## Background
A firm rents therapy equipment to clinics, care homes and private patients. It needs an arm and leg therapy trainer: a motor-assisted pedalling machine with a screen, used from the patient's own wheelchair. Units change hands every few weeks. They are wiped with disinfectant, knocked about in vans and set up by carers without tools.

## Goals
- Train the arms with the crank axis at 750 mm or higher, and the legs with it at 350 mm or lower. The change of height takes at most 35 s, without lifting.
- Assist or resist in both directions: 22 N m continuous at up to 100 rpm, and 33 N m at peak.
- Carry limbs of 15 kg a side. At rest, bear 1,000 N from a foot, 400 N down on a hand grip and 45 N m on the crank.
- Give the patient something fixed to hold that bears 800 N. It and the screen suit both kinds of training, and their reach adjusts by at least 120 mm.
- Hold the wheelchair on both sides with 500 N each, by frame tubes of 22.2 and 25.4 mm.
- Let a technician change belts on site with hand tools.

## Constraints
- 300 units a year. This is a premium product: reliability comes before price, but cost still counts.
- It rolls through a 900 mm doorway, takes footrests 400 mm wide between its legs, and weighs at most 80 kg so that two people can load it.
- 230 V mains, with a 350 W supply to IEC 60601-1.
- Closing gaps follow ISO 13854: 25 mm for fingers, 100 mm for hands. After a power cut a patient can be freed by hand.
- The maker is a sheet-metal and machining shop that assembles by hand. Large moulds and casting tools would not pay back at this volume.

# The design

## One crank that travels
The crank axis has to move at least 400 mm, from leg height to arm height. Two fixed cranks would avoid the movement. But a drum round the pulley I need is 322 mm across, so two drums on axes 400 mm apart leave 78 mm between them. They also need a second drive, and the upper one sits over the patient's knees. A lifting column needs 400 mm of guide and an open slot just as long, in the space where the footrests go.

I choose a swing arm. It pivots 660 mm above the floor and is 435 mm long. From 12.5° above level to 55° below, it puts the crank axis at 754 and 304 mm.

## Lifting the arm and holding it
Two limbs of 15 kg, on opposite cranks, load the pivot with 294 N x 0.435 m = 128 N m. A 400 N hand on the outer end of a 90 mm crank gives 400 x 0.525 = 210 N m. The arm's own weight comes on top.

A self-locking 8 kN screw actuator in the right leg works a 72 mm lever. Its effective arm is 66 mm at the top and 53 mm at the bottom, so it gives at least 425 N m. The arm's travel uses 79 mm of its 96 mm stroke, which takes 23 s at 3.5 mm/s.

The hard case is a 1,000 N foot push along the crank and square to the arm. That is 435 N m, or 8.2 kN at the actuator before the arm's weight, which is slightly above its rating. With the crank's brake on, the foot can also push further out, at most at the crank's end: 1,000 x 0.525 = 525 N m, or 9.9 kN.

The actuator pulls outboard of the right pivot bearing and loads it with 8.6 kN; a foot's push and the arm's weight add about 1 kN. A 6010 carries about 16 kN at rest. The torque reaches the arm's chassis through 12 mm spigots round four tie rods on a 72 mm radius: at most 8,000 x 0.072 = 576 N m, or 576 / (4 x 0.072) = 2.0 kN each.

## A crank the patient can drive back
A worm drive would hold the patient's legs when they push, so the reduction must run both ways. One ribbed-belt stage with a 240 mm pulley would need a motor pulley of about 10 mm, and this belt section needs 20. Two stages, 30 to 120 and 42 to 240, give 20.6 to 1 at the cords. The motor's 1.2 N m becomes 24.7 N m, or about 22.8 after losses.

The motor lies on the swing axis, mostly inside the right cross tube, where it adds no lifting moment. At 100 rpm it delivers about 260 W. The drives get 300 W of the supply's 350, so motor and bridges must reach 87% together, which isn't shown yet. The actuator may run only while the crank stands still.

At rest the crank must bear 45 N m, but the motor's peak holds only 33 N m. So the motor has an electromagnetic brake of 2.4 N m, and 2.4 x 20.6 gives 49 N m at the crank. It grips only while the drives have current, so a power cut or the red stop key leaves the crank free to be turned by hand.

## Pedals that change without tools
Grips and foot shells share one hub with a sprung latch, which clicks onto a 44 mm socket. The unused pair parks on fixed sockets of the same diameter on the crossbar. A second pair of grips stays on the handle mount, which in arm training would otherwise offer only bare sockets.

The foot's push acts 124 mm outside the crank bar. At the shoulder of the 17 mm spindle that is 119 N m, or 247 MPa, so the spindle is quenched and tempered 42CrMo4. The outer 6203 bearing sees 3.4 kN and the outer crank bearing, a 6005, sees 5.4 kN. Both are below their static ratings. The grip's 16 mm steel core reaches about 146 MPa at 400 N.

## Handles that follow the arm
A fixed mast would leave the handles too far away for leg training, and a second actuator would need its own guards. Instead the mast is one welded bow. It rocks on a pin on the crossbar and rides on a slider pinned to a horn on the arm. Lowering the arm brings the handles about 180 mm down and 250 mm nearer. The beam also draws out 145 mm and is clamped by a knob.

With the beam out and the arm at its lowest, 800 N bends the 40 x 40 x 4 rear arm with 390 N m at the slider. Its slotted section there has a modulus of about 4,400 mm³, which gives some 90 MPa. 6061-T6 yields at about 240.

## Legs, chair and doorway
Each leg is a folded S355 channel, 3 mm thick, on a 10 mm foot. It houses the actuator on the right and the supply on the left. The legs leave about 460 mm between their front edges for footrests. An aluminium crossbar, doweled at both ends, sets the legs to each other. The bumpers measure 870 mm across.

A self-locking reel in each leg feeds a chair strap. Its 6 mm hook has a 30 mm throat for both tube sizes. At 500 N the wire sees about 500 MPa, so it is hardened.

## What 300 a year pays for
- Sheet parts are lasered and folded, which needs no tools of their own.
- Crossbar, cross tubes and beam are extrusions, so screw ports and bosses come with the section.
- The large skins are vacuum-formed ABS. They need draft and one wall thickness, and their openings are routed.
- Shafts, hubs and pulleys are turned, and the arm's chassis is bored from plate.
- Hook holders, cord hook and latches are sintered PA12.
- Only the foot shells and the grips' foam get closed moulds, and those are small.

Actuator, motor, bearings, belts, castors, reels, supply and touch computer are bought.

## Leads and stopping
Mains stays in the left leg, under its own guard. Power and data reach the arm through the hollow left stub axle, where they only twist. The screen's lead is coiled inside the rear arm, so it stretches with the beam.

At the actuator's own upper end, 28° above level, the drum would come within about 70 mm of the beam's nose when the beam is partly drawn out, less than a hand needs. Turning grips would almost touch the pair on the mount. So the controller stops the arm at 12.5°, by the swing encoder. There the crank axis lies 372 mm from the mount. The crank takes 90 mm of this and the two grips 94 and 82 mm, which leaves 106 mm; the drum stays 172 mm from the nose.

The model stands at 28°, which the arm now reaches only by hand or if the encoder fails. Three things guard the gaps then. The actuator runs only while a height key is held. A load pin in its foot stops it on a sudden step in force. A red knob on the right leg frees the arm without power.

## Building it and opening it
Legs, arm, mast and electronics tray are built on the bench. The crossbar goes onto the left leg, the arm is hung in, and the right leg closes the arch. The bearing housings go in from outside before the right leg's screws are tightened. Lever, actuator, tray, skins, mast and accessories follow.

For the belts, a technician takes off spindle, crank bar, disc and shell on both sides with hexagon keys, because each tensioner's screw lies on the far side from its belt. The motor is worse: it comes out only with the right leg and cross tube off. I accept that to keep its weight on the axis.

## Check against the brief
- **Crank heights:** met, 304 and 754 mm. **Change:** 23 s at the present actuator's rated speed; the stronger one needs 79 / 35 = 2.3 mm/s under load, which is to be checked.
- **22 N m at 100 rpm:** open. The 22.8 N m rest on estimated belt losses and leave under 4%. Torque and current must be measured; if either falls short, the motor or the drives' supply must change. When it resists, up to 230 W goes into a 300 W braking resistor. **33 N m:** to be tested; the supply's rating allows it only to about 75 rpm at best, and the firm must be asked at what speed it needs the peak.
- **15 kg a side:** met, 128 N m of the actuator's 425; even an arm of 30 kg at the crank axis would only double it. **400 N on a grip:** to be tested. **45 N m on the crank:** the brake holds a nominal 49 N m while the drives have current. That is under a tenth more, so brake and belts must be tested together, and a stronger brake fitted if they slip. The parts' strength is to be tested; the lay pulley's key sees 39 MPa at 45 N m.
- **1,000 N from a foot:** missed on the actuator's rating when the push is square to the arm. It must give way to one with the same quick release, rated to hold 9.9 kN plus the arm's weight, whose holding strength must be tested; pivot, lever and load pin have to be reckoned again for it.
- **800 N on the handles:** missed in balance. The rear arm holds, and the whole mast's strength is to be tested. But with the beam out and the arm low, I estimate that 520 N straight down can already lift the rear castors. The feet must bring the front castors nearer the patient, within the 870 mm; how far has to be worked out, and it costs room beside the wheelchair. The manual must still forbid getting up by the handles, as that also pulls the trainer over.
- **Reach:** met, 145 mm. **Both kinds of training:** handle mount and screen follow the arm; how well they suit patients is to be tested. The second pair of grips gives the patient something to hold on the mount in arm training too; it adds cost and 2 kg. **Chair straps:** both tubes fit; 500 N is to be tested.
- **Doorway:** met, 870 mm, once the front castors trail. **Footrests:** met, about 460 mm in front and 409 at the narrowest, for 400.
- **Mass:** the budget is 60 kg and my sum of the pieces is nearer 71, with brake and second grips. Both are under 80, but the stronger actuator and the feet add to them; the first unit will be weighed.
- **Gaps:** 25 mm for fingers is kept at the mast's slider. 100 mm for hands is met at two places up to the controller's stop: 172 mm at the beam, and 106 mm between the turning grips and the pair on the mount. Above that stop, by hand or if the encoder fails, it is missed at both, and the load pin's stop threshold needs a trial. The stronger actuator should end its own stroke at 12.5°. With the arm at its lowest there is another miss: the foot shells' toes pass the legs' front edges at about 25 mm. Shells or legs must be reshaped to leave 100.
- **Supply:** 350 W, a medical type; the whole trainer's conformity is to be tested. **Release by hand:** crank and arm come free without power. But the knob must be held pulled while the arm is lifted off a patient, and the force for that has to be worked out and tried. **Belts on site:** met.
- **Cost:** not costed; this must be done before release.
- **Disinfectant and vans:** not shown. ABS skins and acrylic lenses can craze under alcohol, so they must be tried with the clinics' agents, and a whole unit in a van. **Set-up:** needs no tools.

Two thin edges remain: 1.7 mm outside the bearing housing's screw holes and 2.7 mm beside the spindle in the crank bar. The housing's spigot and the crank carrier take those loads.

Three changes are still open: the stronger actuator, the feet, and room between foot shells and legs. The model below has none of them, and it can't be released until all are made.

design.py (build123d, millimetres) builds the pieces and their assembly, and ends with product, the parts list, where each made piece names the folder of its shop programs. Part 1 of 5:

FILE: design.py
"""Arm and leg therapy trainer: one motor-assisted crank on a powered swing arm, with a screen mast that follows it.

The patient sits at -y. Pieces that lie in the side view are drawn in XY, with their z along the product's x.
"""

import functools
import math

from build123d import *


PIVOT_Z = 660  # swing axis above the floor
ARM = 435  # swing axis to crank axis
RISE, RISE_LOW, RISE_HIGH = 28, -55, 28  # arm above level: as it stands, and the actuator's own ends; the controller stops it at 12.5
CRANK = 90  # crank radius
CRANK_ANGLE = 25  # right socket above rearward
GRIP_LEAN = 22
HORN, HORN_ANGLE = 191, 87  # swing axis to the beam's pin, and its angle from the arm's rearward line
BEAM_RISE = 30
FOOT_PIN = (160, 259)  # y and z of the link's pin on the crossbar
LINK, LINK_ANGLE = 220, 55
SLIDE = 145  # travel of the beam on the rear arm, toward the patient
SCREEN_LEAN, TILT = 13, [-30, 18]

# Legs: u runs outward, v rearward from the front face, w up the leg
LEG_FOOT = (289, 29, 43)  # middle of the front face, on the foot
RAKE, TOE = 10.5, 8
LEG_HALF, LEG_CHAMFER = 55, 18
LEG_DEEP, LEG_TAPER = 212, 0.043  # depth at the foot, and its loss for each mm of height
LEG_TOP = 597
LEG_T, COVER_T, COVER_LIP = 3, 2, 20
COVER_SCREW_U, COVER_SCREWS = 27, (-8, 260, 450)
WEB_NOTCH, WEB_NOTCH_Y = 89, 7  # clears the end plate
LEG_SCREW_W = 550  # on the inner front chamfer
HOLDER_W, HOLDER_SCREWS = 506, (-30, -52)
STRAP_WIDE, STRAP_T = 36, 1.5
OUTLET = (48, 14)  # notch in the front flange, where the strap leaves
CORD_HOOK_AT, CORD_HOOK_SCREWS = (6, 500), (-9, -27)
INLET_AT = (-10, 240)  # u and w of the mains inlet, behind the supply's terminals and well over a foot on the pedal
TRAY_V, TRAY_W, TRAY_T, TRAY_GAP = (22, 160), (168, 510), 1.5, 7
TRAY_SCREWS = [(v, w) for v in (28, 154) for w in (200, 396)]
SUPPLY_AT, MAIN_BOARD_AT = (91, 298), (91, 459)
GUARD_V, GUARD_W, GUARD_H, GUARD_T = (109, 194), (185, 270), 54, 2  # hood over all that carries mains
GUARD_SCREWS = [(-v, 175) for v in (118, 151)]
LOOM_CLIP = (15, 13)  # bore, and from there to its screw; on the tray's front edge
LOOM = {"actuator": (-3.1, -3), "resistor": (3.1, -3), "screen": (0, 4.9), "right light": (-4.9, 2.1), "load pin": (4.9, 2.1), "fan": (-1.5, 1.2), "thermostat": (1.5, 1.2)}
PULL_AT, PULL_STROKE = (14, 245), 20  # the actuator's quick release, on the back of the right leg
COOLER_AT, COOLER, COOLER_LONG, COOLER_GAP, FAN_T = (-4, 100), 60, 125, 4, 25  # a finned tunnel on the right leg's rear flange
COOLER_SCREWS = [(x, y) for x in (-25, 25) for y in (-25, 25)]  # as for a 60 mm fan
RESISTOR_AT, RESISTOR_HOLES = 38, [(0, -28.5), (0, 28.5)]  # along the tunnel
THERMOSTAT_AT, THERMOSTAT_HOLES = 112, [(-12, 0), (12, 0)]
EARTH_STUD_AT, COVER_STUD_AT = (171, 300), (27, 305)  # on the left web and on its cover's rear lip
LEG_VENTS = (-7, 120), (7, 370)  # the left ones lie below the mains guard, so that water which runs in meets nothing live

# Feet: drawn with the leg's toe taken out
FOOT_T, FOOT_BEND = 10, 15
FOOT_KINK, FOOT_SKEW = (16, -214), 18  # middle of the lower bend, and its angle
FOOT_RUN, FOOT_RISE = 64, 83
FOOT_NECK = (-51, 25)  # edges at the upper bend
FRONT_STEM = (-36, -168)  # from the lower bend
FOOT_PAD, BUMPER_D, BUMPER_H = 112, 118, 15
BUMPER_SCREWS = [(0, -36), (0, 36)]
FOOT_TIP = 38  # half width at the castor's stem
GUIDE_AT, GUIDE_WIRE, GUIDE_PITCH = 30, 5, 16  # along the inner edge, from the upper bend
GUIDE_TAIL, GUIDE_BEND, GUIDE_OUT, GUIDE_SCREW = 30, 8, 5, 17  # under the foot, and outside and inside its edge
REAR_STEM_V, REAR_WELL, REAR_CASTOR_H = 165, 94, 78
REEL_SCREWS = [(u, v) for u in (-42, 42) for v in (35, 57)]
SPOOL, PAWL, PAWL_SCREWS = (46, 38), (72, 62, -14), [(20, 0), (34, 0)]
PEDAL_T, PEDAL_DEEP, PEDAL_RISE, PEDAL_SWING = 4, 18, 4, 5
TREAD, TREAD_WIDE, PEDAL_CHEEK = (132, 162), 38, 112  # from the pawl's axis
SHELF_T, TOP_T, HEAD_T, HEAD_FACED = 10, 6, 8, 7.5
HEAD_X = 228  # inner face of the head plate

# Caps and lights
CAP_R, CAP_X, CAP_T, CAP_EDGE, CAP_DRAFT = 98, 212, 2.5, 22, 3
CAP_FLANKS = (22, 192)  # directions in which the rear and front flanks face
CAP_SCREWS = (25, 70)  # down the rear flank
LENS_D, LENS_X, LENS_ANGLE, LENS_BASE, LENS_H = 54, 268, 77, 86, 18
LIGHT_HOLES = [(-20, 0), (20, 0)]

# Crossbar, in y and z
CROSSBAR_ROUNDS = [((46, 167), 12), ((102, 195), 36), ((177, 224), 7), ((169, 182), 15)]
CROSSBAR_TOP, CROSSBAR_WALL, CROSSBAR_DECK = 231, 3.5, 7
CROSSBAR_PORTS = [(46, 167), (79, 209), (118, 171), (171, 178)]
PORT_HOLE = 10  # in the webs, for M8 screws that pass at the legs' toe
CROSSBAR_DOWELS, DOWEL, DOWEL_IN = [(60, 187), (159, 224)], (6, 20), 13  # they set each leg on its mitre
CROSSBAR_WAY, GROMMET = (124, 204), (24, 30, 37)  # cable hole in the webs; its grommet's bore, groove and flange
PARK_AT, PARK_TURNS = (119, 120), (204, 0)

# Swing axis, from the middle outward
TUBE_D, TUBE_WALL, TUBE_FROM, TUBE_TO = 180, 3, 46.5, 208
TIE_CIRCLE, TIE_BOSS, TIE_LONG = 72, 20, 446
SPIGOT, SPIGOT_BORE, SPIGOT_LONG = 12, 8.5, 5.5  # round each tie rod at every joint: they centre the axle and carry its torque
SPIGOT_ZONE = 0.03  # position of their seats in end plate and cross tube
SPIGOT_SEAT = SPIGOT + 2 * SPIGOT_ZONE  # the tube's seats take up both zones, so that all four go in
END_T, END_BOSS, END_BACK, NUT_WELL = 6, (170, 15), 4, 21  # the tie nuts lie sunk in the boss
TUBE_SCREW_ANGLE = -78
STUB_PILOT, STUB_FLANGE, STUB_SCREWS, STUB_BORE, STUB_END = 50, 88, 36, 24, 298
PIVOT_BEARING, PIVOT_BEARING_X, PIVOT_FLOAT = (50, 80, 16), 230, 1  # 6010; the left one floats, two rings locate the right one
HOUSING_D, HOUSING_FLANGE, HOUSING_SCREWS, HOUSING_BACK, HOUSING_TO = 90, 112, 51, 244, 253
LEVER, LEVER_X, LEVER_WIDE, LEVER_BORE = 72, 254, 38, 40
LEVER_HUB, LEVER_EAR, LEVER_SCREW, LEVER_SLIT = 32, 39, 29, 5
FORK_WIDE, FORK_FLOORS = 25.6, [(0, 26), (-45, 38)]  # angle and distance; the second clears the rod when the arm is down
ACTUATOR_FOOT = (122, 356)
ACTUATOR_LUG_T, ACTUATOR_TAB_T, ACTUATOR_TAB_FROM = 6, 5.7, -17  # the plate is milled to size for the actuator's fork of 6.2
ACTUATOR_SHUT, ACTUATOR_STROKE = 276, 96  # its own ends are those of the swing
READER_X, READER_HOLES, READER_SEAT = 255.5, [(67, -12), (67, 12)], 8

# Swing arm: x runs rearward from the swing axis
DRUM_R, DRUM_RIM, HUB_R, SHELL_HALF, SHELL_BAND, SHELL_T, SHELL_SEAM = 161, 151, 94, 46, 20, 2.5, 0.4
WAIST_R, BELLY = 330, -79.5  # BELLY: the direction in which the straight underside faces
DISC_R, DISC_T, RECESS_R, RECESS_Z = 141, 2, 143, 40.5
POST_CIRCLE, POST_ANGLES = 134, (85, 180, 275)
CUFF_SEAM, CUFF_SCREWS, SHELL_LIP = -31, (15, -65), 86  # the shells part here, so that they come off between the cross tubes
SADDLE_ANGLES, SADDLE_WIDE, SADDLE_H, SADDLE_FLOOR, SADDLE_PLAY = (-107, -59), 28, 8, 2, 0.15  # raised pad between the vents under the hub
CHASSIS_T, HORN_SEAT = 12, 11.4  # the plate is milled to size under the horn
LAY = 201  # swing axis to lay shaft
MOTOR_PULLEY, LAY_PULLEY, LAY_PINION, CRANK_PULLEY = 30, 120, 42, 240
RIB_PITCH, RIB_ANGLE, RIB_LAND, RIB_DEEP = 2.34, 40, 0.38, 2  # PJ section, ISO 9982
BELT_1, BELT_2 = (6, -18.5), (10, 22)  # ribs, and the middle of the belt
IDLERS, IDLER_D = [(-105, -25.5), (-273, 14)], 36  # for belts of 660 and 991
IDLER_SLOTS = [(-50, -10), (0, 47)]  # they take up the length tolerance of ISO 9982 and 1% of stretch
MOTOR_PILOT, MOTOR_SCREWS = 70, 45  # 80 mm flange
MOTOR_BOARD_AT, MOTOR_BOARD_GAP = (-119, 43), 5  # on the chassis' right face
POWER_WAY, SENSOR_WAY, CLIPS, CLIP_BORE, CLIP_SCREW = (-72, -60), (-185, 80), [(-290, 88), (-400, 80)], 7, 11.5
CRANK_BEARING, CRANK_HUB, CRANK_HUB_HALF, CRANK_HUB_SCREWS = (25, 47, 12), 60, 24, 40  # 6005
LAY_BEARING, LAY_HUB, LAY_HUB_END, LAY_HUB_SCREWS, LAY_KEY_Z = (15, 32, 9), 42, -22, 28, -29.5  # 6002
LAY_PULLEY_END, LAY_KEY_FLOOR = -37, 4.5
IDLER_BEARING, HUB_BEARING = (12, 28, 8), (17, 40, 12)  # 6001 and 6203
CRANK_SQUARE, SQUARE_TIGHT, CARRIER_TO, PULLEY_SCREWS = 19, 0.06, 44, 42
BAR_WIDE, BAR_FROM, BAR_TO, BAR_T, BAR_SCREWS = 36, 4, 130, 6, [(26, 0), (64, 0)]
SENSOR_AT, SENSOR_HOLES, SENSOR_GAP = 72, [(0, -13), (0, 13)], 8
HORN_SCREWS = [(-16, 66), (16, 66)]

# Mast: link and rear arm are one bow, which rocks on the crossbar and rides on the horn's slider; x runs rearward from the horn's pin
MAST_WIDE, TONGUE, PIN_D = 50, 39.6, 12
BEAM_FROM, BEAM_TO, BEAM_AXIS = -375, 127, 55
REAR_ARM, REAR_ARM_WALL, REAR_ARM_BEND, REAR_ARM_ANGLE, REAR_ARM_TIP = 40, 4, 120, 81, -266
BEAM_PLAY = 0.3  # a side; the knob draws the beam against the rear arm
KNOB_X, GUIDE_SCREWS_X, SLOT_Y, SLOT_WIDE = -188, (-255, -222), 62, 9
FIN, FIN_PLAY, FIN_TOP, FIN_PINS = (44, 16), 0.06, 60, [(-11, 52), (11, 52)]  # the beam lug's fin stands in the slider
SLIDER, SLIDER_SIDE, SLIDER_WAY = 70, REAR_ARM - 2 * REAR_ARM_WALL - 0.4, (12, 7)
FIN_SLOT, FIN_SLOT_WIDE, FIN_SLOT_CORNER = (-150, 62), 17, 5.2  # its ends stay 25 clear of the slider, ISO 13854
SLOT_COVER, SLOT_COVER_WIDE, SLOT_COVER_T = (-32, 82), 30, 1.5
COIL_FROM, COIL_TURNS, COIL_PITCH, COIL_D = -258, 16, 6, 15  # of the screen's lead
LINK_DEEP, LINK_WALL, LINK_CORNER = 45, 5, 6
LINK_SEAM, SEAM = 46, (1.5, 0.4)  # from the pin; a seam's width and depth
LUG_WIDE, LUG_FLOOR, LUG_APRON, LUG_APRON_T = 64, 5, (-27.5, -4), 3
PIN_HEAD, PIN_KEY = 2.5, (5, 4)  # height of the pins' heads, and their hexagon socket: across and deep
LUG_SCREWS, LUG_WAY = [(-15, -17), (-15, 17), (13, -17), (13, 17)], -3
CABLE_BUSH, POWER_BUSH, BUSH_HOLE = (7, 10, 12), (16, 20, 12), 10.2  # bore, outside and length
CABLE_GRIP, GRIP_SQUEEZE = (5, 12, 12), 0.3  # slit, so that it goes on behind the screen lead's plug
TILT_PIN, TILT_HEAD = (-333, 58), 26
TILT_SPRING, TILT_LINING = 1.8, 2  # a disc spring as fitted, and the friction washer
TILT_LINING_D = 25  # it lies on the flat of the beam's wall, clear of the round corner
MOUNT_X = -419
NOSE_SCREWS, BEAM_SCREW = -368, -350
POST_WIDE, POST_TOP, POST_SCREWS, POST_WAY = 36.6, 52, [(10, -10), (10, 10), (34, 0)], 49

# Screen: x to the right, y up, z toward the patient, from the middle of its face
CASE, CASE_R, CASE_T, CASE_DRAFT = (272, 222), 20, 2, 3
FRONT_DEEP, BACK_DEEP = 20, 36
SCREEN_FROM_PIN = (26, 169)
PICTURE, PICTURE_Y, PANE = (217, 136), 17, (250, 166)
KEYS, KEY_Y = [(-91, 26), (-56, 26), (0, 16), (56, 26), (91, 26)], -86
KEY_BOARD, KEY_BOARD_HOLES = (228, 28), [(-109, 0), (-28, 0), (28, 0), (109, 0)]
VESA, VESA_Y, SCREEN_PLATE_T = 75, -5, 3  # VESA 75
PLUG_WINDOW, PLUG_WINDOW_Y = (40, 28), KEY_Y + 6  # in the back, under the screen plate

# Accessories
SOCKET_D, SOCKET_H, SOCKET_BORE, GROOVE_Z = 44, 40, 20, 21
GROOVE_D, GROOVE_WIDE, PEG_R, SOCKET_FLOOR, STEM_RELIEF = 38, 8, 27.5, 8, (21.6, 2.5)
SOCKET_STEM, SOCKET_COLLAR, SOCKET_PLAY, LEAD_IN = 9.5, 48, 0.08, 22  # the latch rides up at this angle
SPINDLE_STEM, SPINDLE_COLLAR, SPINDLE_PILOT, SPINDLE_KEY, SPINDLE_END = 15, 30, 2, (10, 12), 53
SPINDLE_MARK = (29, 1, 2.1)  # diameter and heights of the groove that tells the left pin
HUB_BEARINGS = (5, 38)  # heights over the crank bar
HUB_D, HUB_FACE, HUB_H, HUB_GAP, HUB_SCREWS = 70, 64, 52, 2, 27
LATCH_PIVOT, LATCH_T, LATCH_FLOOR, LATCH_SWING = (24, -15), 7, 19.5, 17
LATCH_RAMP, LATCH_DOWEL = 5, (4, 32)
LATCH_SPRING_AT, LATCH_SPRING = (12, -23.5), (0.5, 4, 11, 14)  # its seat; wire, outside, fitted and free length
GRIP_D, GRIP_CORE, GRIP_CAP_H = 28, 16, 13
GRIP_SEAT, GRIP_PIN, GRIP_NECK = 5, 20, 35  # heights in the cap
GRIP_PATH = [90, (-80, 26), 22, (170, 30), 20, (27, 200), 12]  # straights, and bends as angle and radius
SHOE_HALF, SHOE_HEEL, SHOE_TOE, SHOE_T, SHOE_DRAFT = 59, -75, 115, 3.5, 3
SHOE_RIM, SHOE_RIM_FALL = 60, (7, 12)  # height over the spindle, and how it falls toward the toe and the outside
SHOE_SPINDLE, SHOE_WALL_Y, CARRIER_T = 39, 64, 6
GATE_WELL, GATE_WELL_DEEP = 10, 0.5  # in the carrier, for the stub of the shell's sprue; it ends in the drill's point
SHOE_SCREWS = [(x, y) for x in (-24, 24) for y in (-30, 30)]
SHOE_WALL_SCREWS, SHOE_CAP, SOLE_GROOVES = [(-28, 44), (28, 44)], (25, 32), (-56, -44, 58, 70)
INSTEP_X, INSTEP_RIVET_Z, INSTEP_ARCH = 62, 24, 40
INSTEP_BEND_Z, INSTEP_BEND = 70, 20  # the strap turns in above the shell's higher wall
INSTEP_RIVETS = [(-8, 0), (8, 0)]
HOOK_WIRE, HOOK_R = 6, 18  # its throat of 30 takes wheelchair tubes of 22.2 and 25.4
HOOK_PATH = [6, (20, 9), 4, (-180, HOOK_R), 24, (-50, 9), 51.5, (50, 9), 6, (90, 9), 38, (90, 9), 6, (50, 9), 25.3]
FORMED = 0.1  # a vacuum-formed wall may come out so much thicker
BOARD_T = 1.6
MAIN_BOARD, MAIN_BOARD_HOLES = (134, 96), [(x, y) for x in (-61, 61) for y in (-42, 42)]
MAIN_PLUGS = {"supply": (44, -38), "actuator": (17, -39), "resistor": (-8, -38), "screen": (-34, -39), "right light": (-52, -26), "fan": (-52, -15), "thermostat": (-52, -4),
              "motor power": (44, 38), "motor data": (12, 40), "left light": (-12, 40), "encoder": (-36, 40), "load pin": (-51, -35)}
MOTOR_PLUGS = {"power": (-6, -38), "phases": (29, -38), "data": (-30, 0), "encoder": (-38, -24), "right sensor": (-40, 14), "left sensor": (-34, 32)}
KEY_PLUGS, SENSOR_PLUG, LIGHT_PLUG = {"screen": (0, 8), "computer": (-42, 8)}, (-8, 0), (0, -12)
MOTOR_BOARD, MOTOR_BOARD_HOLES = (104, 92), [(x, y) for x in (-47, 47) for y in (-41, 41)]
LIGHT_BOARD_D, SENSOR_BOARD = 50, (24, 36)

PITCH = {3: 0.5, 4: 0.7, 5: 0.8, 6: 1, 8: 1.25, 10: 1.5, 12: 1.75, 24: 1.5}
CLEAR = {3: 3.4, 4: 4.5, 5: 5.5, 6: 6.6, 8: 9, 10: 11}
ABOVE, BELOW = (Align.CENTER, Align.CENTER, Align.MIN), (Align.CENTER, Align.CENTER, Align.MAX)


def sin(angle):
    return math.sin(math.radians(angle))


def cos(angle):
    return math.cos(math.radians(angle))


def tan(angle):
    return math.tan(math.radians(angle))


def polar(r, angle, centre=(0, 0)):
    return (centre[0] + r * cos(angle), centre[1] + r * sin(angle))


def ring(r, count, start=0, centre=(0, 0)):
    return [polar(r, start + 360 * k / count, centre) for k in range(count)]


def spot(place, *point):
    """Where a point of a placed frame lies."""
    return (place * Pos(*point)).position


def way(place, *direction):
    """Where a direction of a placed frame points."""
    return spot(place, *direction) - place.position


def facing(origin, x, z):
    return Plane(origin, x_dir=x, z_dir=z).location


# Frames
SIDE, FLIP = Plane.YZ.location, Rot(180, 0, 0)
SWING_AT = Pos(0, 0, PIVOT_Z) * SIDE
ARM_AT = SWING_AT * Rot(0, 0, -RISE)
CRANK_AT = ARM_AT * Pos(-ARM, 0)
HORN_AT = ARM_AT * Rot(0, 0, HORN_ANGLE - 90)
MAST_AT = SWING_AT * Pos(*polar(HORN, HORN_ANGLE - RISE)) * Rot(0, 0, -BEAM_RISE)
BEAM_AT = MAST_AT * Pos(0, 0, -BEAM_PLAY)
LINK_AT = SIDE * Pos(*FOOT_PIN) * Rot(0, 0, LINK_ANGLE)
KNEE_AT = LINK_AT * Pos(LINK, 0) * Rot(0, 0, REAR_ARM_ANGLE - LINK_ANGLE)
TILT_AT = BEAM_AT * Pos(*TILT_PIN) * Rot(0, 0, BEAM_RISE - SCREEN_LEAN)
SCREEN_AT = TILT_AT * facing((*SCREEN_FROM_PIN, 0), (0, 0, 1), (-1, 0, 0))
LEG_AT = {s: Pos(s * LEG_FOOT[0], *LEG_FOOT[1:]) * Rot(RAKE, 0, 0) * Rot(0, 0, s * TOE) for s in (1, -1)}
FOOT_AT = {s: Pos(s * LEG_FOOT[0], *LEG_FOOT[1:]) * Rot(0, 0, s * TOE) for s in (1, -1)}
KINK = Pos(*FOOT_KINK) * Rot(0, 0, FOOT_SKEW)
GUIDE_ON = KINK * facing((FOOT_NECK[0], -FOOT_RUN, FOOT_RISE - FOOT_T), (FRONT_STEM[0] - FOOT_TIP - FOOT_NECK[0], FRONT_STEM[1] + FOOT_RUN, 0), (0, 0, 1)) * Pos(GUIDE_AT, 0)
PAWL_AT = SIDE * Pos(*PAWL) * Rot(0, 0, PEDAL_RISE)
LEG_FLAT = LEG_HALF - LEG_CHAMFER
LENS_IN_CAP = facing((*polar(LENS_BASE, LENS_ANGLE), LENS_X), (0, 0, 1), (*polar(1, LENS_ANGLE), 0))


def front_face():
    """The leg's front face: x across, y up the leg, z toward the patient."""
    return facing((0, 0, 0), (1, 0, 0), (0, -1, 0))


def rear_face():
    """The leg's rear face, seen from behind: y up the leg, z rearward."""
    return facing((0, LEG_DEEP, 0), (-1, 0, 0), (0, 1, LEG_TAPER))


def web_face(side):
    """The inside of the leg's web: y up the leg, z into the leg; x is v on the right and -v on the left."""
    return facing((side * (LEG_T - LEG_HALF), 0, 0), (0, side, 0), (side, 0, 0))


def leg_point(u, v, z, rear=False):
    """The point of the right leg at height z, in the leg's frame; with rear, v counts forward from the rear face."""
    start, step = (Vector(u, LEG_DEEP - v, 0), Vector(0, -LEG_TAPER, 1)) if rear else (Vector(u, v, 0), Vector(0, 0, 1))
    return start + step * ((z - spot(LEG_AT[1], start).Z) / way(LEG_AT[1], step).Z)


def leg_plan(u, v, z, rear=False):
    """The same point seen from above, from the leg's foot."""
    point = spot(LEG_AT[1], leg_point(u, v, z, rear))
    return (point.X - LEG_FOOT[0], point.Y - LEG_FOOT[1])


def on_web(y, z):
    """Where the line along x through y and z meets the inside of the right leg's web, in the product."""
    web = LEG_AT[1] * web_face(1)
    normal = way(web, 0, 0, 1)
    return Vector((web.position - Vector(0, y, z)).dot(normal) / normal.X, y, z)


def sided(point, side):
    return Vector(side * point.X, point.Y, point.Z)


def both(place):
    """A frame on the right, and its twin on the left, whose y is turned round."""
    return [place, facing(*(sided(v, -1) for v in (place.position, way(place, 1, 0, 0), way(place, 0, 0, 1))))]


def both_ways(place, thick):
    """The same for a flat piece that is turned over for the left."""
    return [place, both(place * Pos(0, 0, thick))[1] * FLIP]


def spread(places, points, z=0):
    return [place * Pos(*point, z) for place in places for point in points]


# Features


def drill(face, points, d, depth):
    """Holes into a face, against its normal."""
    with Locations(face), Locations(*points):
        Cylinder(d / 2, depth, align=BELOW, mode=Mode.SUBTRACT)


def tap(face, points, d, depth):
    """Blind threads, drilled three pitches deeper."""
    drill(face, points, d, depth)
    drill(face, points, round(d - PITCH[d] + 0.01, 1), depth + 3 * PITCH[d])


def sink(face, points, d, depth):
    """Clearance holes with the countersink of ISO 10642."""
    drill(face, points, CLEAR[d], depth)
    with Locations(face), Locations(*points):
        Cone(d / 2, 1.12 * d, 0.62 * d, align=BELOW, mode=Mode.SUBTRACT)


def turned(*points, mode=Mode.ADD):
    """A half section of radii and heights, revolved about z."""
    with BuildSketch(Plane.XZ) as half:
        Polygon(*points, align=None)
    revolve(half.sketch, Axis.Z, mode=mode)


def slab(outline, z0, z1, mode=Mode.ADD):
    """An outline in XY, extruded from z0 to z1."""
    extrude([face.moved(Pos(0, 0, z0)) for face in outline.faces()], z1 - z0, dir=(0, 0, 1), mode=mode)


def tangents(circles):
    """The straight runs round circles (centre, radius) taken anticlockwise; a negative radius is passed on its other side."""
    runs = []
    for (a, ra), (b, rb) in zip(circles, circles[1:] + circles[:1]):
        out = math.degrees(math.atan2(b[1] - a[1], b[0] - a[0]) - math.acos((ra - rb) / math.dist(a, b)))
        runs.append((polar(ra, out, a), polar(rb, out, b), out))
    return runs


def wrap(*circles):
    """The face inside a band that is drawn round circles; a radius of 0 is a corner."""
    runs, edges = tangents(list(circles)), []
    for (centre, r), before, after in zip(circles, runs[-1:] + runs, runs):
        turn = (after[2] - before[2]) % 360 - (360 if r < 0 else 0)
        if r and 0.01 < abs(turn) < 359.99:
            edges.append(Edge.make_three_point_arc(before[1], polar(r, before[2] + turn / 2, centre), after[0]))
        edges.append(Edge.make_line(after[0], after[1]))
    return Face(Wire(edges))


def bent_line(steps):
    """The centre line of a bent rod: from the origin along x; a bend (angle, radius) goes toward y, a number in a list turns the rod about itself."""
    at, edges = Location(), []
    for step in steps:
        if isinstance(step, list):
            at = at * Rot(step[0], 0, 0)
        elif isinstance(step, tuple):
            angle, r = step[0], math.copysign(step[1], step[0])
            middle, end = (at * Pos(0, r) * Rot(0, 0, a) * Pos(0, -r) for a in (angle / 2, angle))
            edges.append(Edge.make_three_point_arc(at.position, middle.position, end.position))
            at = end
        else:
            edges.append(Edge.make_line(at.position, spot(at, step, 0)))
            at = at * Pos(step, 0)
    return Wire(edges)


def rod(steps, d):
    with BuildSketch(Plane.YZ) as section:
        Circle(d / 2)
    sweep(section.sketch, bent_line(steps))


def folded(rails, t, r):
    """Sheet that is folded along rails, each two points on the sharp corner of one side; the metal lies on the side of (rail x next panel)."""
    rails = [(Vector(a), Vector(b)) for a, b in rails]
    normals = [(b - a).cross(c - a).normalized() for (a, b), (c, _) in zip(rails, rails[1:])]
    starts, ends, solids = [rails[0]], [], []
    for (a, b), before, after in zip(rails[1:], normals, normals[1:]):
        along, angle = (b - a).normalized(), before.get_angle(after)
        inward = before.cross(after).dot(along) > 0
        reach = (r + t if inward else -r) if angle > 0.01 else 0
        back, on = (n.cross(along) * abs(reach) * tan(angle / 2) for n in (before, after))
        ends.append((a - back, b - back))
        starts.append((a + on, b + on))
        if reach:
            edge = Face(Wire.make_polygon([a - back, b - back, b - back + before * t, a - back + before * t]))
            solids.append(Solid.revolve(edge, angle, Axis(a - back + before * reach, along if inward else -along)))
    for (a, b), (c, d), n in zip(starts, ends + rails[-1:], normals):
        solids.append(Solid.extrude(Face(Wire.make_polygon([a, b, d, c])), n * t))
    add(solids[0].fuse(*solids[1:], tol=1e-4))


def mirrored(part, plane=Plane.YZ):
    with BuildPart() as other:
        add(part.mirror(plane))
    return other.part


# Frame


def make_right_foot():
    half, deep = LEG_HALF + 2, LEG_DEEP / cos(RAKE) + 4
    low, high = [spot(KINK, x, 0) for x in (-49, 49)], [spot(KINK, x, -FOOT_RUN, FOOT_RISE) for x in FOOT_NECK]
    tip = [spot(KINK, FRONT_STEM[0] + x, FRONT_STEM[1], FOOT_RISE) for x in (-FOOT_TIP, FOOT_TIP)]
    deck = KINK * Pos(0, 0, FOOT_RISE)
    with BuildPart() as foot:
        folded([[(-LEG_FLAT - 3, deep), (LEG_FLAT + 3, deep)], [(-half, deep - LEG_CHAMFER), (half, deep - LEG_CHAMFER)], [(-half, 0), (half, 0)], low, high, tip], FOOT_T, FOOT_BEND)
        with Locations(deck * Pos(*FRONT_STEM)):
            Cylinder(FOOT_PAD / 2, FOOT_T, align=BELOW)
        drill(deck, [FRONT_STEM], 12, FOOT_T)  # M12 for the castor's stem
        sink(deck * Pos(*FRONT_STEM, -FOOT_T) * FLIP, BUMPER_SCREWS, 4, FOOT_T)
        drill(GUIDE_ON * Pos(0, 0, FOOT_T), [(0, GUIDE_SCREW)], 8, FOOT_T)
        drill(Location(), [(0, REAR_STEM_V)], REAR_WELL, FOOT_T)  # the rear castor swivels in it
        drill(Location(), REEL_SCREWS, CLEAR[6], FOOT_T)
    return foot.part


def make_left_foot():
    return mirrored(make_right_foot())


def leg_rails(corners, gaps, top, side):
    """The leg's folds, each from its gap over the foot up to top."""
    return [[sided(leg_point(u, v, z, rear), side) for z in (LEG_FOOT[2] + gap, top)[::-side]] for (u, v, rear), gap in zip(corners, gaps)]


def in_web(y, z, side):
    """The same point on the web's own face."""
    point = spot((LEG_AT[side] * web_face(side)).inverse(), sided(on_web(y, z), side))
    return (point.X, point.Y)


def pedal_slot(side, cheek):
    """Where a cheek of the release pedal passes the rear flange; pressed, it stops on the slot's lower end."""

    def meets(turn, y, z):
        pedal = (LEG_AT[side] * rear_face()).inverse() * FOOT_AT[side] * PAWL_AT * Rot(0, 0, -turn)
        start, ahead = spot(pedal, 0, y, cheek + z), way(pedal, 1, 0, 0)
        return tuple(start - ahead * start.Z / ahead.Z)[:2]

    low, high = (PEDAL_SWING, -PEDAL_DEEP / 2), (0, PEDAL_DEEP / 2 + 1.5)
    return meets(*low, PEDAL_T + 1), meets(*low, -1), meets(*high, -1), meets(*high, PEDAL_T + 1)


def mitre_point(y, z):
    """Where the line along x through y and z leaves the crossbar's right end."""
    return on_web(y, z) - Vector(LEG_T / way(LEG_AT[1], 1, 0, 0).X, 0, 0)


DOWELS = {s: [facing(sided(mitre_point(*point), s), (0, 1, 0), (s, 0, 0)) for point in CROSSBAR_DOWELS] for s in (1, -1)}


def chamfer_face(side):
    """The leg's inner front chamfer, at its screw."""
    return facing((side * (LEG_CHAMFER / 2 - LEG_HALF), LEG_CHAMFER / 2, LEG_SCREW_W), (0, 0, 1), (-side, -1, 0))


def leg_frame(side):
    """A steel channel: web toward the middle, front and rear flange."""
    corners = [(LEG_FLAT, 0, False), (-LEG_FLAT, 0, False), (-LEG_HALF, LEG_CHAMFER, False), (-LEG_HALF, LEG_CHAMFER, True), (-LEG_FLAT, 0, True), (LEG_FLAT, 0, True)]
    web, front, rear = web_face(side), front_face(), rear_face()
    with BuildPart() as frame:
        folded(leg_rails(corners, (0.05, 0, 0.3, 0.6, 0.9, 0.7), LEG_TOP - 0.6, side), LEG_T, 3)
        drill(web, [in_web(WEB_NOTCH_Y, PIVOT_Z, side)], 2 * WEB_NOTCH, LEG_T)
        drill(web, [in_web(*port, side) for port in CROSSBAR_PORTS], PORT_HOLE, LEG_T)
        for dowel in DOWELS[side]:
            drill(LEG_AT[side].inverse() * dowel * Pos(0, 0, 2 * LEG_T), [(0, 0)], DOWEL[0], 3 * LEG_T)
        drill(chamfer_face(side), [(0, 0)], 4, LEG_T)  # it hangs by this hole to be coated; a screw shuts it
        drill(web, [in_web(*CROSSBAR_WAY, side)], GROMMET[1], LEG_T)
        drill(front, [(0, HOLDER_W + w) for w in HOLDER_SCREWS], 4, LEG_T)
        with Locations(front):
            Box(OUTLET[0], 2 * OUTLET[1], LEG_T, align=BELOW, mode=Mode.SUBTRACT)
        drill(rear, [(-side * COVER_SCREW_U, w) for w in COVER_SCREWS], CLEAR[4], LEG_T)
        if side > 0:
            drill(rear, [(-CORD_HOOK_AT[0], CORD_HOOK_AT[1] + w) for w in CORD_HOOK_SCREWS], 4, LEG_T)
            drill(rear * Pos(*COOLER_AT), COOLER_SCREWS, CLEAR[4], LEG_T)
            drill(rear, [PULL_AT], 12.2, LEG_T)
        else:
            drill(web, [(-v, w) for v, w in TRAY_SCREWS], 7.1, LEG_T)  # clinch standoffs
            drill(web, [(-EARTH_STUD_AT[0], EARTH_STUD_AT[1])], 4, LEG_T)
            drill(rear * Pos(*INLET_AT), [(-20, 0), (20, 0)], 3, LEG_T)
        with BuildSketch(Plane(rear)):
            with Locations(LEG_VENTS[side > 0]), GridLocations(0, 12, 1, 8):
                SlotOverall(36, 4)  # air for the supply and the brake's fan
            for cheek in (0, TREAD_WIDE - PEDAL_T):
                Polygon(*pedal_slot(side, cheek), align=None)
            if side > 0:
                with Locations(COOLER_AT), GridLocations(0, 10, 1, 4):
                    SlotOverall(50, 7)  # the brake's warm air leaves here
            else:
                with Locations(INLET_AT):
                    RectangleRounded(27.5, 47.5, 1.5)  # IEC 60320 C14 inlet
        extrude(amount=-LEG_T, mode=Mode.SUBTRACT)
    return frame.part


def make_right_leg_frame():
    return leg_frame(1)


def make_left_leg_frame():
    return leg_frame(-1)


def leg_cover():
    front, rear = LEG_T + 0.3, LEG_T  # the lips lie inside the frame's flanges
    corners = [(LEG_FLAT - COVER_LIP, rear, True), (LEG_FLAT + rear + 0.5, rear, True), (LEG_HALF, LEG_CHAMFER, True), (LEG_HALF, LEG_CHAMFER, False), (LEG_FLAT + front, front, False), (LEG_FLAT - COVER_LIP, front, False)]
    with BuildPart() as cover:
        folded(leg_rails(corners, [1.2] * 6, LEG_TOP - 1.5, 1), COVER_T, 2)
        drill(rear_face() * Pos(0, 0, -2), [(-COVER_SCREW_U, w) for w in COVER_SCREWS], 5.4, 4)  # clinch nuts
        with Locations(front_face()):
            Box(OUTLET[0] + 2, 2 * OUTLET[1] + 2, 6, align=BELOW, mode=Mode.SUBTRACT)  # clears the strap's bezel
    return cover.part


def make_right_leg_cover():
    with BuildPart() as cover:
        add(leg_cover())
        with Locations(rear_face() * Pos(*COOLER_AT)):
            Box(COOLER + 1, COOLER + 2, 8, align=BELOW, mode=Mode.SUBTRACT)  # clears the heat sink
        with Locations(rear_face() * Pos(*pedal_slot(1, TREAD_WIDE - PEDAL_T)[0]) * Pos(-3, -3)):
            Box(COVER_LIP, 2 * PEDAL_DEEP + 2, 8, align=(Align.MIN, Align.MIN, Align.MAX), mode=Mode.SUBTRACT)  # clears the pedal
    return cover.part


def make_left_leg_cover():
    with BuildPart() as cover:
        add(mirrored(leg_cover()))
        drill(rear_face(), [COVER_STUD_AT], 4, 6)  # its own earth stud
    return cover.part


def make_castor_shelf():
    """Welded into the leg over the rear castor."""
    heights = (REAR_CASTOR_H, REAR_CASTOR_H + SHELF_T)
    plan = lambda u, v, z, rear=False: tuple(spot(FOOT_AT[1].inverse() * LEG_AT[1], leg_point(u, v, z, rear)))[:2]
    web = max(plan(LEG_T - LEG_HALF, REAR_STEM_V, z)[0] for z in heights) + 0.05
    back = [min(plan(u, LEG_T, z, True)[1] for z in heights) - 0.05 for u in (-LEG_FLAT, 12)]
    with BuildPart() as shelf:
        with BuildSketch():
            Polygon((web, REAR_STEM_V - 45), (14, REAR_STEM_V - 20), (14, back[1]), (4 - LEG_FLAT, back[0]), (web, back[0] - LEG_CHAMFER - 1), align=None)
            with Locations((0, REAR_STEM_V)):
                Circle(5, mode=Mode.SUBTRACT)  # M10 for the castor's stem
        extrude(amount=SHELF_T, dir=(0, 0, 1))
    return shelf.part


def make_top_plate():
    """Closes the leg under the cap and carries the head plate."""
    z, inner = LEG_TOP, HEAD_X - 3 - LEG_FOOT[0]
    front, rear = leg_plan(-LEG_FLAT, 0, z), leg_plan(-LEG_FLAT, 1, z, True)
    outer = [leg_plan(u, v, z, back) for u, v, back in ((LEG_FLAT - 2, 0, False), (LEG_HALF - 1.5, LEG_CHAMFER + 0.5, False), (LEG_HALF - 1.5, LEG_CHAMFER + 0.5, True), (LEG_FLAT - 2, 1.5, True))]
    web = leg_plan(-LEG_HALF, LEG_CHAMFER, z, True)
    with BuildPart() as plate:
        with BuildSketch():
            Polygon((inner, front[1]), front, *outer, rear, (web[0] + 2, web[1] + 2), (web[0] + 2, web[1] - 12), (inner, web[1] - 20), align=None)
            with Locations((HEAD_X + HEAD_T - LEG_FOOT[0] + 70, 24 - LEG_FOOT[1])):
                RectangleRounded(140, 146, 8, mode=Mode.SUBTRACT)  # for the actuator and the cables
            with Locations((ACTUATOR_X - LEG_FOOT[0], 83 - LEG_FOOT[1])):
                Circle(24, mode=Mode.SUBTRACT)
            with Locations((HEAD_X - LEG_FOOT[0], 60 - LEG_FOOT[1])):
                Rectangle(10, 160, align=Align.MAX, mode=Mode.SUBTRACT)  # the tie rods' ends swing past here
        extrude(amount=TOP_T, dir=(0, 0, 1))
    return plate.part


def cap_outline(r, bottom):
    """A half round about the swing axis, with two flanks that run down to bottom."""
    rear, front = CAP_FLANKS
    foot = lambda a: ((r - bottom * sin(a)) / cos(a), bottom)
    return wrap((foot(rear), 0), ((0, 0), r), (foot(front), 0))


def cap_r(x):
    return CAP_R - (x - CAP_X) * tan(CAP_DRAFT)


def cap_flank(r, x):
    """The rear flank of that radius: x runs down it."""
    return facing((*polar(r, CAP_FLANKS[0]), x), (*polar(1, CAP_FLANKS[0] - 90), 0), (*polar(1, CAP_FLANKS[0]), 0))


HEAD_R = round(cap_r(HEAD_X + HEAD_T) - CAP_T - 0.1, 1)


def make_head_plate():
    """Carries the bearing housing and the cap; bored and faced from the leg's crossbar seat and its dowel holes once it is welded."""
    with BuildPart() as plate:
        slab(cap_outline(HEAD_R, LEG_TOP + TOP_T - PIVOT_Z), 0, HEAD_T)
        top = Pos(0, 0, HEAD_T)
        drill(top, [(0, 0)], HOUSING_D, HEAD_T)
        drill(top, [(0, 0)], HOUSING_FLANGE + 1, HEAD_T - HEAD_FACED)
        drill(top, ring(HOUSING_SCREWS, 4, 45), 6, HEAD_T)
        tap(cap_flank(HEAD_R, HEAD_T / 2), [(x, 0) for x in CAP_SCREWS], 4, 8)
    return plate.part


def make_left_head_plate():
    with BuildPart() as plate:
        add(mirrored(make_head_plate(), Plane.XZ))
        drill(Pos(0, 0, HEAD_T), READER_HOLES, READER_SEAT, HEAD_T - HEAD_FACED)
        drill(Pos(0, 0, HEAD_T), READER_HOLES, 3, HEAD_T)
    return plate.part


@functools.cache
def cap_body(inset, bottom):
    """The cap as a solid; its outer face follows the leg's."""
    far, outer = CAP_X + 160, SWING_AT.inverse() * LEG_AT[1] * facing((LEG_HALF + CAP_T + 0.5 - inset, 0, 0), (0, 1, 0), (1, 0, 0))
    with BuildPart() as body:
        loft([cap_outline(cap_r(x) - inset, bottom + (x - CAP_X) * tan(CAP_DRAFT)).moved(Pos(0, 0, x)) for x in (CAP_X, far)], ruled=True)
        split(bisect_by=Plane(outer), keep=Keep.BOTTOM)
        fillet(body.faces().sort_by(Axis.Z)[-1].edges().sort_by(Axis.Y)[1:], CAP_EDGE - inset)
    return body.part


def make_right_cap():
    seam = LEG_TOP - PIVOT_Z
    with BuildPart() as cap:
        add(cap_body(0, seam - 15))
        add(cap_body(CAP_T, seam - 20), mode=Mode.SUBTRACT)
        split(bisect_by=Plane.XZ.offset(-seam), keep=Keep.BOTTOM)
        drill(LENS_IN_CAP * Pos(0, 0, LENS_H), [(0, 0)], LENS_D + 0.3, LENS_H + 2)
        drill(cap_flank(CAP_R + 1, HEAD_X + HEAD_T / 2), [(x, 0) for x in CAP_SCREWS], CLEAR[4], 8)
    return cap.part


def make_left_cap():
    return mirrored(make_right_cap(), Plane.XY)


def make_lens():
    r, side = LENS_D / 2, LENS_H - 8
    with BuildPart() as lens:
        with BuildSketch(Plane.XZ):
            with BuildLine():
                Polyline((0, side), (r - 11, side), (r - 11, 0), (r, 0), (r, side))
                TangentArc((0, LENS_H), (r, side), tangent=(1, 0))
                Line((0, LENS_H), (0, side))
            make_face()
        revolve(axis=Axis.Z)
        tap(FLIP, LIGHT_HOLES, 3, 7.5)
    return lens.part


def make_bumper():
    r = BUMPER_D / 2
    with BuildPart() as bumper:
        turned((0, 0), (r - 1, 0), (r, 1), (r, BUMPER_H - 4), (r - 24, BUMPER_H), (0, BUMPER_H))
        fillet(bumper.edges().filter_by(GeomType.CIRCLE).group_by(Axis.Z)[2], 4)
        drill(FLIP, [(0, 0)], 24, BUMPER_H - 4)  # hides the castor's lock nut
        tap(FLIP, BUMPER_SCREWS, 4, 9.1)
    return bumper.part


GUIDE_LEG = [GUIDE_TAIL, (90, GUIDE_BEND), 26, (135, 34), 12]
GUIDE_PATH = [*GUIDE_LEG, [90], (180, GUIDE_PITCH / 2), [-90], *GUIDE_LEG[::-1]]


def make_strap_guide():
    """A hairpin of wire, bent over the foot to lead the chair strap; its tails are clamped under the foot."""
    with BuildPart() as guide:
        rod(GUIDE_PATH, GUIDE_WIRE)
    return guide.part


def make_strap_bezel():
    """Lines the outlet, so that the strap runs round a lip and not round the sheet's edge."""
    (wide, high), low, lip = OUTLET, 2.2, 5.5
    with BuildPart() as bezel:
        with Locations((0, low)):
            Box(wide + 5, high + 2.5 - low, 2.4, align=(Align.CENTER, Align.MIN, Align.MIN))
            Box(wide - 0.4, high - 0.1 - low, LEG_T + 2, align=(Align.CENTER, Align.MIN, Align.MAX))
        Box(STRAP_WIDE + 1, 2 * lip, 20, mode=Mode.SUBTRACT)
        fillet(bezel.edges().filter_by(Axis.X).filter_by_position(Axis.Y, lip - 0.1, lip + 0.1), 3.5)
    return bezel.part


def make_release_pedal():
    """Lifts the reel's pawl when it is trodden on; x runs rearward from the pawl's axis. Both cheeks stop on the leg, so a foot's weight doesn't twist it."""
    half, rail = PEDAL_DEEP / 2, lambda y, z: [(x, y, z) for x in TREAD]
    top = half + 3 * PEDAL_T
    with BuildPart() as pedal:
        folded([rail(0, 0), rail(top, 0), rail(top, TREAD_WIDE), rail(0, TREAD_WIDE)], PEDAL_T, PEDAL_T)
        for start, z in ((PAWL_SCREWS[0][0] - 7, 0), (PEDAL_CHEEK, TREAD_WIDE - PEDAL_T)):
            with Locations((start, 0, z)):
                Box(TREAD[1] - start, PEDAL_DEEP, PEDAL_T, align=(Align.MIN, Align.CENTER, Align.MIN))
        drill(Pos(0, 0, PEDAL_T), PAWL_SCREWS, CLEAR[4], PEDAL_T)
    return pedal.part


def make_chair_hook():
    with BuildPart() as hook:
        rod(HOOK_PATH, HOOK_WIRE)
    return hook.part


def tombstone(r, below, corner):
    return wrap(((0, 0), r), ((corner - r, corner - below), corner), ((r - corner, corner - below), corner))


HOLDER_H, HOLDER_PEG = 14, HOOK_R - HOOK_WIRE / 2 - 0.5


def make_hook_holder():
    with BuildPart() as holder:
        loft([tombstone(30, 69, 3), tombstone(25, 68, 3).moved(Pos(0, 0, HOLDER_H))], ruled=True)
        fillet(holder.faces().sort_by(Axis.Z)[-1].outer_wire().edges(), 2.5)
        turned((0, HOLDER_H), (HOLDER_PEG, HOLDER_H), (HOLDER_PEG, HOLDER_H + HOOK_WIRE + 1), (0, HOLDER_H + HOOK_WIRE + 1))  # the hook hangs on this
        slab(tombstone(HOOK_R + 1, 18, 3), HOLDER_H + HOOK_WIRE + 1, HOLDER_H + HOOK_WIRE + 5)
        slab(tombstone(22, 64, 2), 0, HOLDER_H - 3, Mode.SUBTRACT)
        drill(FLIP, [(0, 0)], 2 * HOLDER_PEG - 6, HOLDER_H + HOOK_WIRE + 2)
        screws = [(0, w) for w in HOLDER_SCREWS]
        with Locations(*screws):
            Cylinder(6.5, HOLDER_H - 3, align=ABOVE)
        drill(Pos(0, 0, HOLDER_H), screws, CLEAR[4], HOLDER_H)
        drill(Pos(0, 0, HOLDER_H), screws, 8.2, HOLDER_H - 4)
    return holder.part


def make_cord_hook():
    """Takes the coiled mains cord, on the back of the right leg."""
    with BuildPart() as hook:
        with BuildSketch(Plane.YZ) as side:
            Polygon((-46, 0), (0, 0), (0, 4), (-38, 4), (-38, 24), (4, 24), (4, 28), (-46, 28), align=None)
            fillet(side.vertices().group_by(Axis.X)[0].sort_by(Axis.Y)[-1], 10)
            fillet(side.vertices().filter_by(lambda v: abs(v.X + 38) < 0.1), 5)
        extrude(amount=10, both=True)
        drill(Pos(0, 0, 28), [(0, w) for w in CORD_HOOK_SCREWS], CLEAR[4], 28)
        drill(Pos(0, 0, 28), [(0, w) for w in CORD_HOOK_SCREWS], 8.5, 10)
    return hook.part

def crossbar_section():
    inner = [(c, r - CROSSBAR_WALL) for c, r in CROSSBAR_ROUNDS]
    with BuildSketch() as room:
        add(wrap(*inner[::-1]))
        with Locations((0, CROSSBAR_TOP - CROSSBAR_DECK)):
            Rectangle(600, 20, align=(Align.CENTER, Align.MIN), mode=Mode.SUBTRACT)
        with Locations(*CROSSBAR_PORTS):
            Circle(9, mode=Mode.SUBTRACT)
        with Locations(*CROSSBAR_DOWELS):
            Circle(DOWEL[0] + 1, mode=Mode.SUBTRACT)
    with BuildSketch() as section:
        add(wrap(*CROSSBAR_ROUNDS[::-1]))
        add(room.sketch, mode=Mode.SUBTRACT)
        with Locations(*CROSSBAR_PORTS):
            Circle(3.4, mode=Mode.SUBTRACT)  # screw ports at the core size of M8
    return section.sketch


CROSSBAR_DECK_AT = facing((0, CROSSBAR_TOP, 0), (1, 0, 0), (0, 1, 0))  # x is the product's y, y is its -x


def make_crossbar():
    with BuildPart() as bar:
        slab(crossbar_section(), -LEG_FOOT[0], LEG_FOOT[0])
        for side in (1, -1):
            split(bisect_by=Plane(SIDE.inverse() * LEG_AT[side] * web_face(side) * Pos(0, 0, -LEG_T)), keep=Keep.BOTTOM)
            for port in CROSSBAR_PORTS:
                end = on_web(*port).X
                drill(facing((*port, side * end), (1, 0, 0), (0, 0, side)), [(0, 0)], 8, 28)
            for dowel in DOWELS[side]:
                drill(SIDE.inverse() * dowel * Pos(0, 0, 1), [(0, 0)], DOWEL[0], DOWEL_IN + 1)
        drill(CROSSBAR_DECK_AT, [(PARK_AT[1], k * PARK_AT[0]) for k in (-1, 1)], 24, CROSSBAR_DECK + 1)
        drill(CROSSBAR_DECK_AT, [(FOOT_PIN[0] + y, x) for y, x in LUG_SCREWS], 6, CROSSBAR_DECK + 1)
        drill(CROSSBAR_DECK_AT, [(FOOT_PIN[0] + LUG_WAY, 0)], CABLE_GRIP[1], CROSSBAR_DECK + 2 * DOWEL[0])
    return bar.part


ACTUATOR_X = LEVER_X + LEVER_WIDE / 2


def actuator_lug_blank():
    """A bulkhead across the right leg, with a tab for the actuator's rear fork."""
    top, bottom, half = -52, -90, ACTUATOR_LUG_T / 2

    def edge(face, z):
        inside = LEG_AT[1] * face * Pos(0, 0, -LEG_T)
        n = way(inside, 0, 0, 1)
        spots = [(inside.position - Vector(x, 0, z + ACTUATOR_FOOT[1])).dot(n) / n.Y - ACTUATOR_FOOT[0] for x in (ACTUATOR_X - half, ACTUATOR_X + half)]
        return (min(spots) - 0.02 if n.Y > 0 else max(spots) + 0.02, z)

    with BuildPart() as lug:
        with BuildSketch():
            Polygon(edge(front_face(), bottom), edge(rear_face(), bottom), edge(rear_face(), top), edge(front_face(), top), align=None)
            add(wrap(((0, 0), 11.5), ((-22, top), 0), ((44, top), 0)))
            Circle(5, mode=Mode.SUBTRACT)
        extrude(amount=half, both=True)
    return lug.part


def make_actuator_lug():
    with BuildPart() as lug:
        add(actuator_lug_blank())
        with Locations(*[(0, ACTUATOR_TAB_FROM, side * ACTUATOR_LUG_T / 2) for side in (1, -1)]):
            Box(60, 40, ACTUATOR_LUG_T - ACTUATOR_TAB_T, align=(Align.CENTER, Align.MIN, Align.CENTER), mode=Mode.SUBTRACT)
    return lug.part


def make_tray():
    """Carries the supply and the main board in the left leg: x runs forward, y up the leg."""
    with BuildPart() as tray:
        with BuildSketch():
            with Locations((-sum(TRAY_V) / 2, sum(TRAY_W) / 2)):
                RectangleRounded(TRAY_V[1] - TRAY_V[0], TRAY_W[1] - TRAY_W[0], 4)
        extrude(amount=TRAY_T)
        top = Pos(0, 0, TRAY_T)
        drill(top, [(-v, w) for v, w in TRAY_SCREWS], CLEAR[4], TRAY_T)
        drill(top, [(y - SUPPLY_AT[0], x + SUPPLY_AT[1]) for x, y in SUPPLY_HOLES], CLEAR[4], TRAY_T)
        drill(top, [(x - MAIN_BOARD_AT[0], y + MAIN_BOARD_AT[1]) for x, y in MAIN_BOARD_HOLES], 4.2, TRAY_T)
        drill(top, GUARD_SCREWS, 5.4, TRAY_T)
    return tray.part


SUPPLY_HOLES = [(x, y) for x in (-75, 75) for y in (-25, 25)]


def make_mains_guard():
    """Stands on the tray and walls off the inlet's tabs, both mains cores and their terminals from the 24 V leads."""
    (front, rear), (low, high), t = GUARD_V, GUARD_W, GUARD_T
    rail = lambda v, w, z: [(-v, w, z), (-front - 2 * t, w, z)]
    side = lambda v, z: [(-v, high, z), (-v, low + 2 * t, z)]
    with BuildPart() as guard:
        folded([rail(TRAY_V[1], TRAY_W[0], TRAY_T), rail(rear - 3, low, TRAY_T), rail(rear, low, GUARD_H - t), rail(rear, high, GUARD_H - t)], t, t)
        folded([side(front + 10, GUARD_H - t), side(front, GUARD_H - t), side(front, TRAY_T + 30.5)], t, t)
        with Locations((-front, low + 2 * t, TRAY_T + 25.5)):
            Box(t, 18, 6, align=Align.MIN)  # down to the rib between the terminals
        drill(Pos(0, 0, TRAY_T + t), GUARD_SCREWS, CLEAR[4], t)
    return guard.part


# Swing axis


def cross_tube_section():
    r = TUBE_D / 2
    with BuildSketch() as section:
        Circle(r)
        Circle(r - TUBE_WALL, mode=Mode.SUBTRACT)
        with PolarLocations(TIE_CIRCLE, 4, 45):
            Circle(TIE_BOSS / 2 - 1.5)
            Rectangle(r - TIE_CIRCLE - 2, 5, align=(Align.MIN, Align.CENTER))
            Circle(CLEAR[8] / 2, mode=Mode.SUBTRACT)
        for flute in (-10, 10):
            with PolarLocations(r + 0.5, 6, flute):
                Circle(1, mode=Mode.SUBTRACT)
    return section.sketch


TUBE_LONG = TUBE_TO - TUBE_FROM
TUBE_SCREW_AT = facing((*polar(TUBE_D / 2, TUBE_SCREW_ANGLE), TUBE_LONG / 2), (0, 0, 1), (*polar(1, TUBE_SCREW_ANGLE), 0))


def make_cross_tube():
    with BuildPart() as tube:
        slab(cross_tube_section(), 0, TUBE_LONG)
        for end in (FLIP, Pos(0, 0, TUBE_LONG)):
            drill(end, ring(TIE_CIRCLE, 4, 45), SPIGOT_SEAT, SPIGOT_LONG + 0.5)
        drill(TUBE_SCREW_AT, [(0, 0)], 4, TUBE_WALL + 1)  # it hangs by this hole to be anodised; a screw shuts it
    return tube.part


def make_tube_spacer():
    """Stands between chassis and cross tube, with a spigot in each."""
    length, r = TUBE_FROM - CHASSIS_T / 2, SPIGOT / 2 - 0.015
    end = [(SPIGOT_BORE / 2, SPIGOT_LONG), (r - 0.5, SPIGOT_LONG), (r, SPIGOT_LONG - 0.5), (r, 0), (TIE_BOSS / 2, 0)]
    with BuildPart() as spacer:
        turned(*[(x, -z) for x, z in end], *[(x, length + z) for x, z in end[::-1]])
    return spacer.part


def make_end_plate():
    """Closes the cross tube and carries the stub axle; its smooth boss shrouds the tie nuts where a finger reaches under the cap."""
    r, pilot, seat, (boss, high) = TUBE_D / 2 - 1, STUB_PILOT / 2, STUB_FLANGE / 2 + 1, END_BOSS
    with BuildPart() as plate:
        turned((pilot, -END_BACK), (seat + 10, -END_BACK), (seat + 10 + END_BACK, 0), (r, 0), (r, END_T), (boss / 2, END_T), (boss / 2, high - 1), (boss / 2 - 1, high),
               (seat + 8, high), (seat, END_T), (pilot + 0.5, END_T), (pilot, END_T - 0.5))
        top = Pos(0, 0, END_T)
        drill(Pos(0, 0, high), ring(TIE_CIRCLE, 4, 45), NUT_WELL, high - END_T)
        drill(top, ring(TIE_CIRCLE, 4, 45), SPIGOT, END_T)
        drill(top, ring(STUB_SCREWS, 6, 30), CLEAR[8], END_T + END_BACK)
    return plate.part


STUB_FROM, STUB_SEAT = TUBE_TO + END_T, LEVER_BORE - 0.07
LEVER_KEY, MOTOR_KEY, LAY_KEY = (12, 8, 36), (5, 5, 16), (5, 5, 14)  # DIN 6885: form A, and B with square ends on the lay shaft


def make_stub_axle():
    """Hollow for the cables; z is the distance from the product's middle."""
    bore, pilot, seat, end = STUB_BORE / 2, STUB_PILOT / 2 - 0.015, PIVOT_BEARING[0] / 2, STUB_SEAT / 2
    clip, last = PIVOT_BEARING_X + PIVOT_BEARING[2], LEVER_X + LEVER_WIDE
    with BuildPart() as stub:
        turned((bore + 1, STUB_FROM - 5), (pilot - 0.5, STUB_FROM - 5), (pilot, STUB_FROM - 4.5), (pilot, STUB_FROM), (STUB_FLANGE / 2, STUB_FROM), (STUB_FLANGE / 2, STUB_FROM + 10),
               (28.5, STUB_FROM + 10), (28.5, PIVOT_BEARING_X), (seat, PIVOT_BEARING_X), (seat, clip), (23.5, clip), (23.5, clip + 2.15), (seat, clip + 2.15),
               (seat, LEVER_X - 1), (seat - 1, LEVER_X), (end, LEVER_X), (end, last), (18.75, last), (18.75, last + 1.85), (end, last + 1.85),
               (end, STUB_END - 0.5), (end - 0.5, STUB_END), (bore + 1, STUB_END), (bore, STUB_END - 1), (bore, STUB_FROM - 4))
        drill(Pos(0, 0, STUB_FROM + 10), ring(STUB_SCREWS, 6, 30), 8, 10)
        with BuildSketch(Plane.YZ.offset(-15)):
            with Locations((0, ACTUATOR_X)):
                SlotOverall(LEVER_KEY[2], LEVER_KEY[0], rotation=90)
        extrude(amount=-6, mode=Mode.SUBTRACT)
    return stub.part


HOUSING_SEAT = (PIVOT_BEARING_X - PIVOT_FLOAT, PIVOT_BEARING_X + PIVOT_BEARING[2] + PIVOT_FLOAT)
HOUSING_FACE = HEAD_X + HEAD_FACED


def make_bearing_housing():
    """z is the distance from the product's middle."""
    seat, r, (floor, clip), face = PIVOT_BEARING[1] / 2, HOUSING_D / 2 - 0.02, HOUSING_SEAT, HOUSING_FACE
    with BuildPart() as housing:
        turned((36.5, floor - 3), (r - 1, floor - 3), (r, floor - 2), (r, face), (HOUSING_FLANGE / 2, face), (HOUSING_FLANGE / 2, HOUSING_BACK), (r, HOUSING_BACK), (r, HOUSING_TO),
               (seat + 0.5, HOUSING_TO), (seat, HOUSING_TO - 0.5), (seat, clip + 2.65), (41.75, clip + 2.65), (41.75, clip), (seat, clip), (seat, floor), (36.5, floor))
        drill(Pos(0, 0, HOUSING_BACK), ring(HOUSING_SCREWS, 4, 45), CLEAR[6], HOUSING_BACK - face)
    return housing.part


LEVER_SCREW_AT = facing((-LEVER_HUB, -LEVER_SCREW, LEVER_WIDE / 2), (0, 1, 0), (-1, 0, 0))
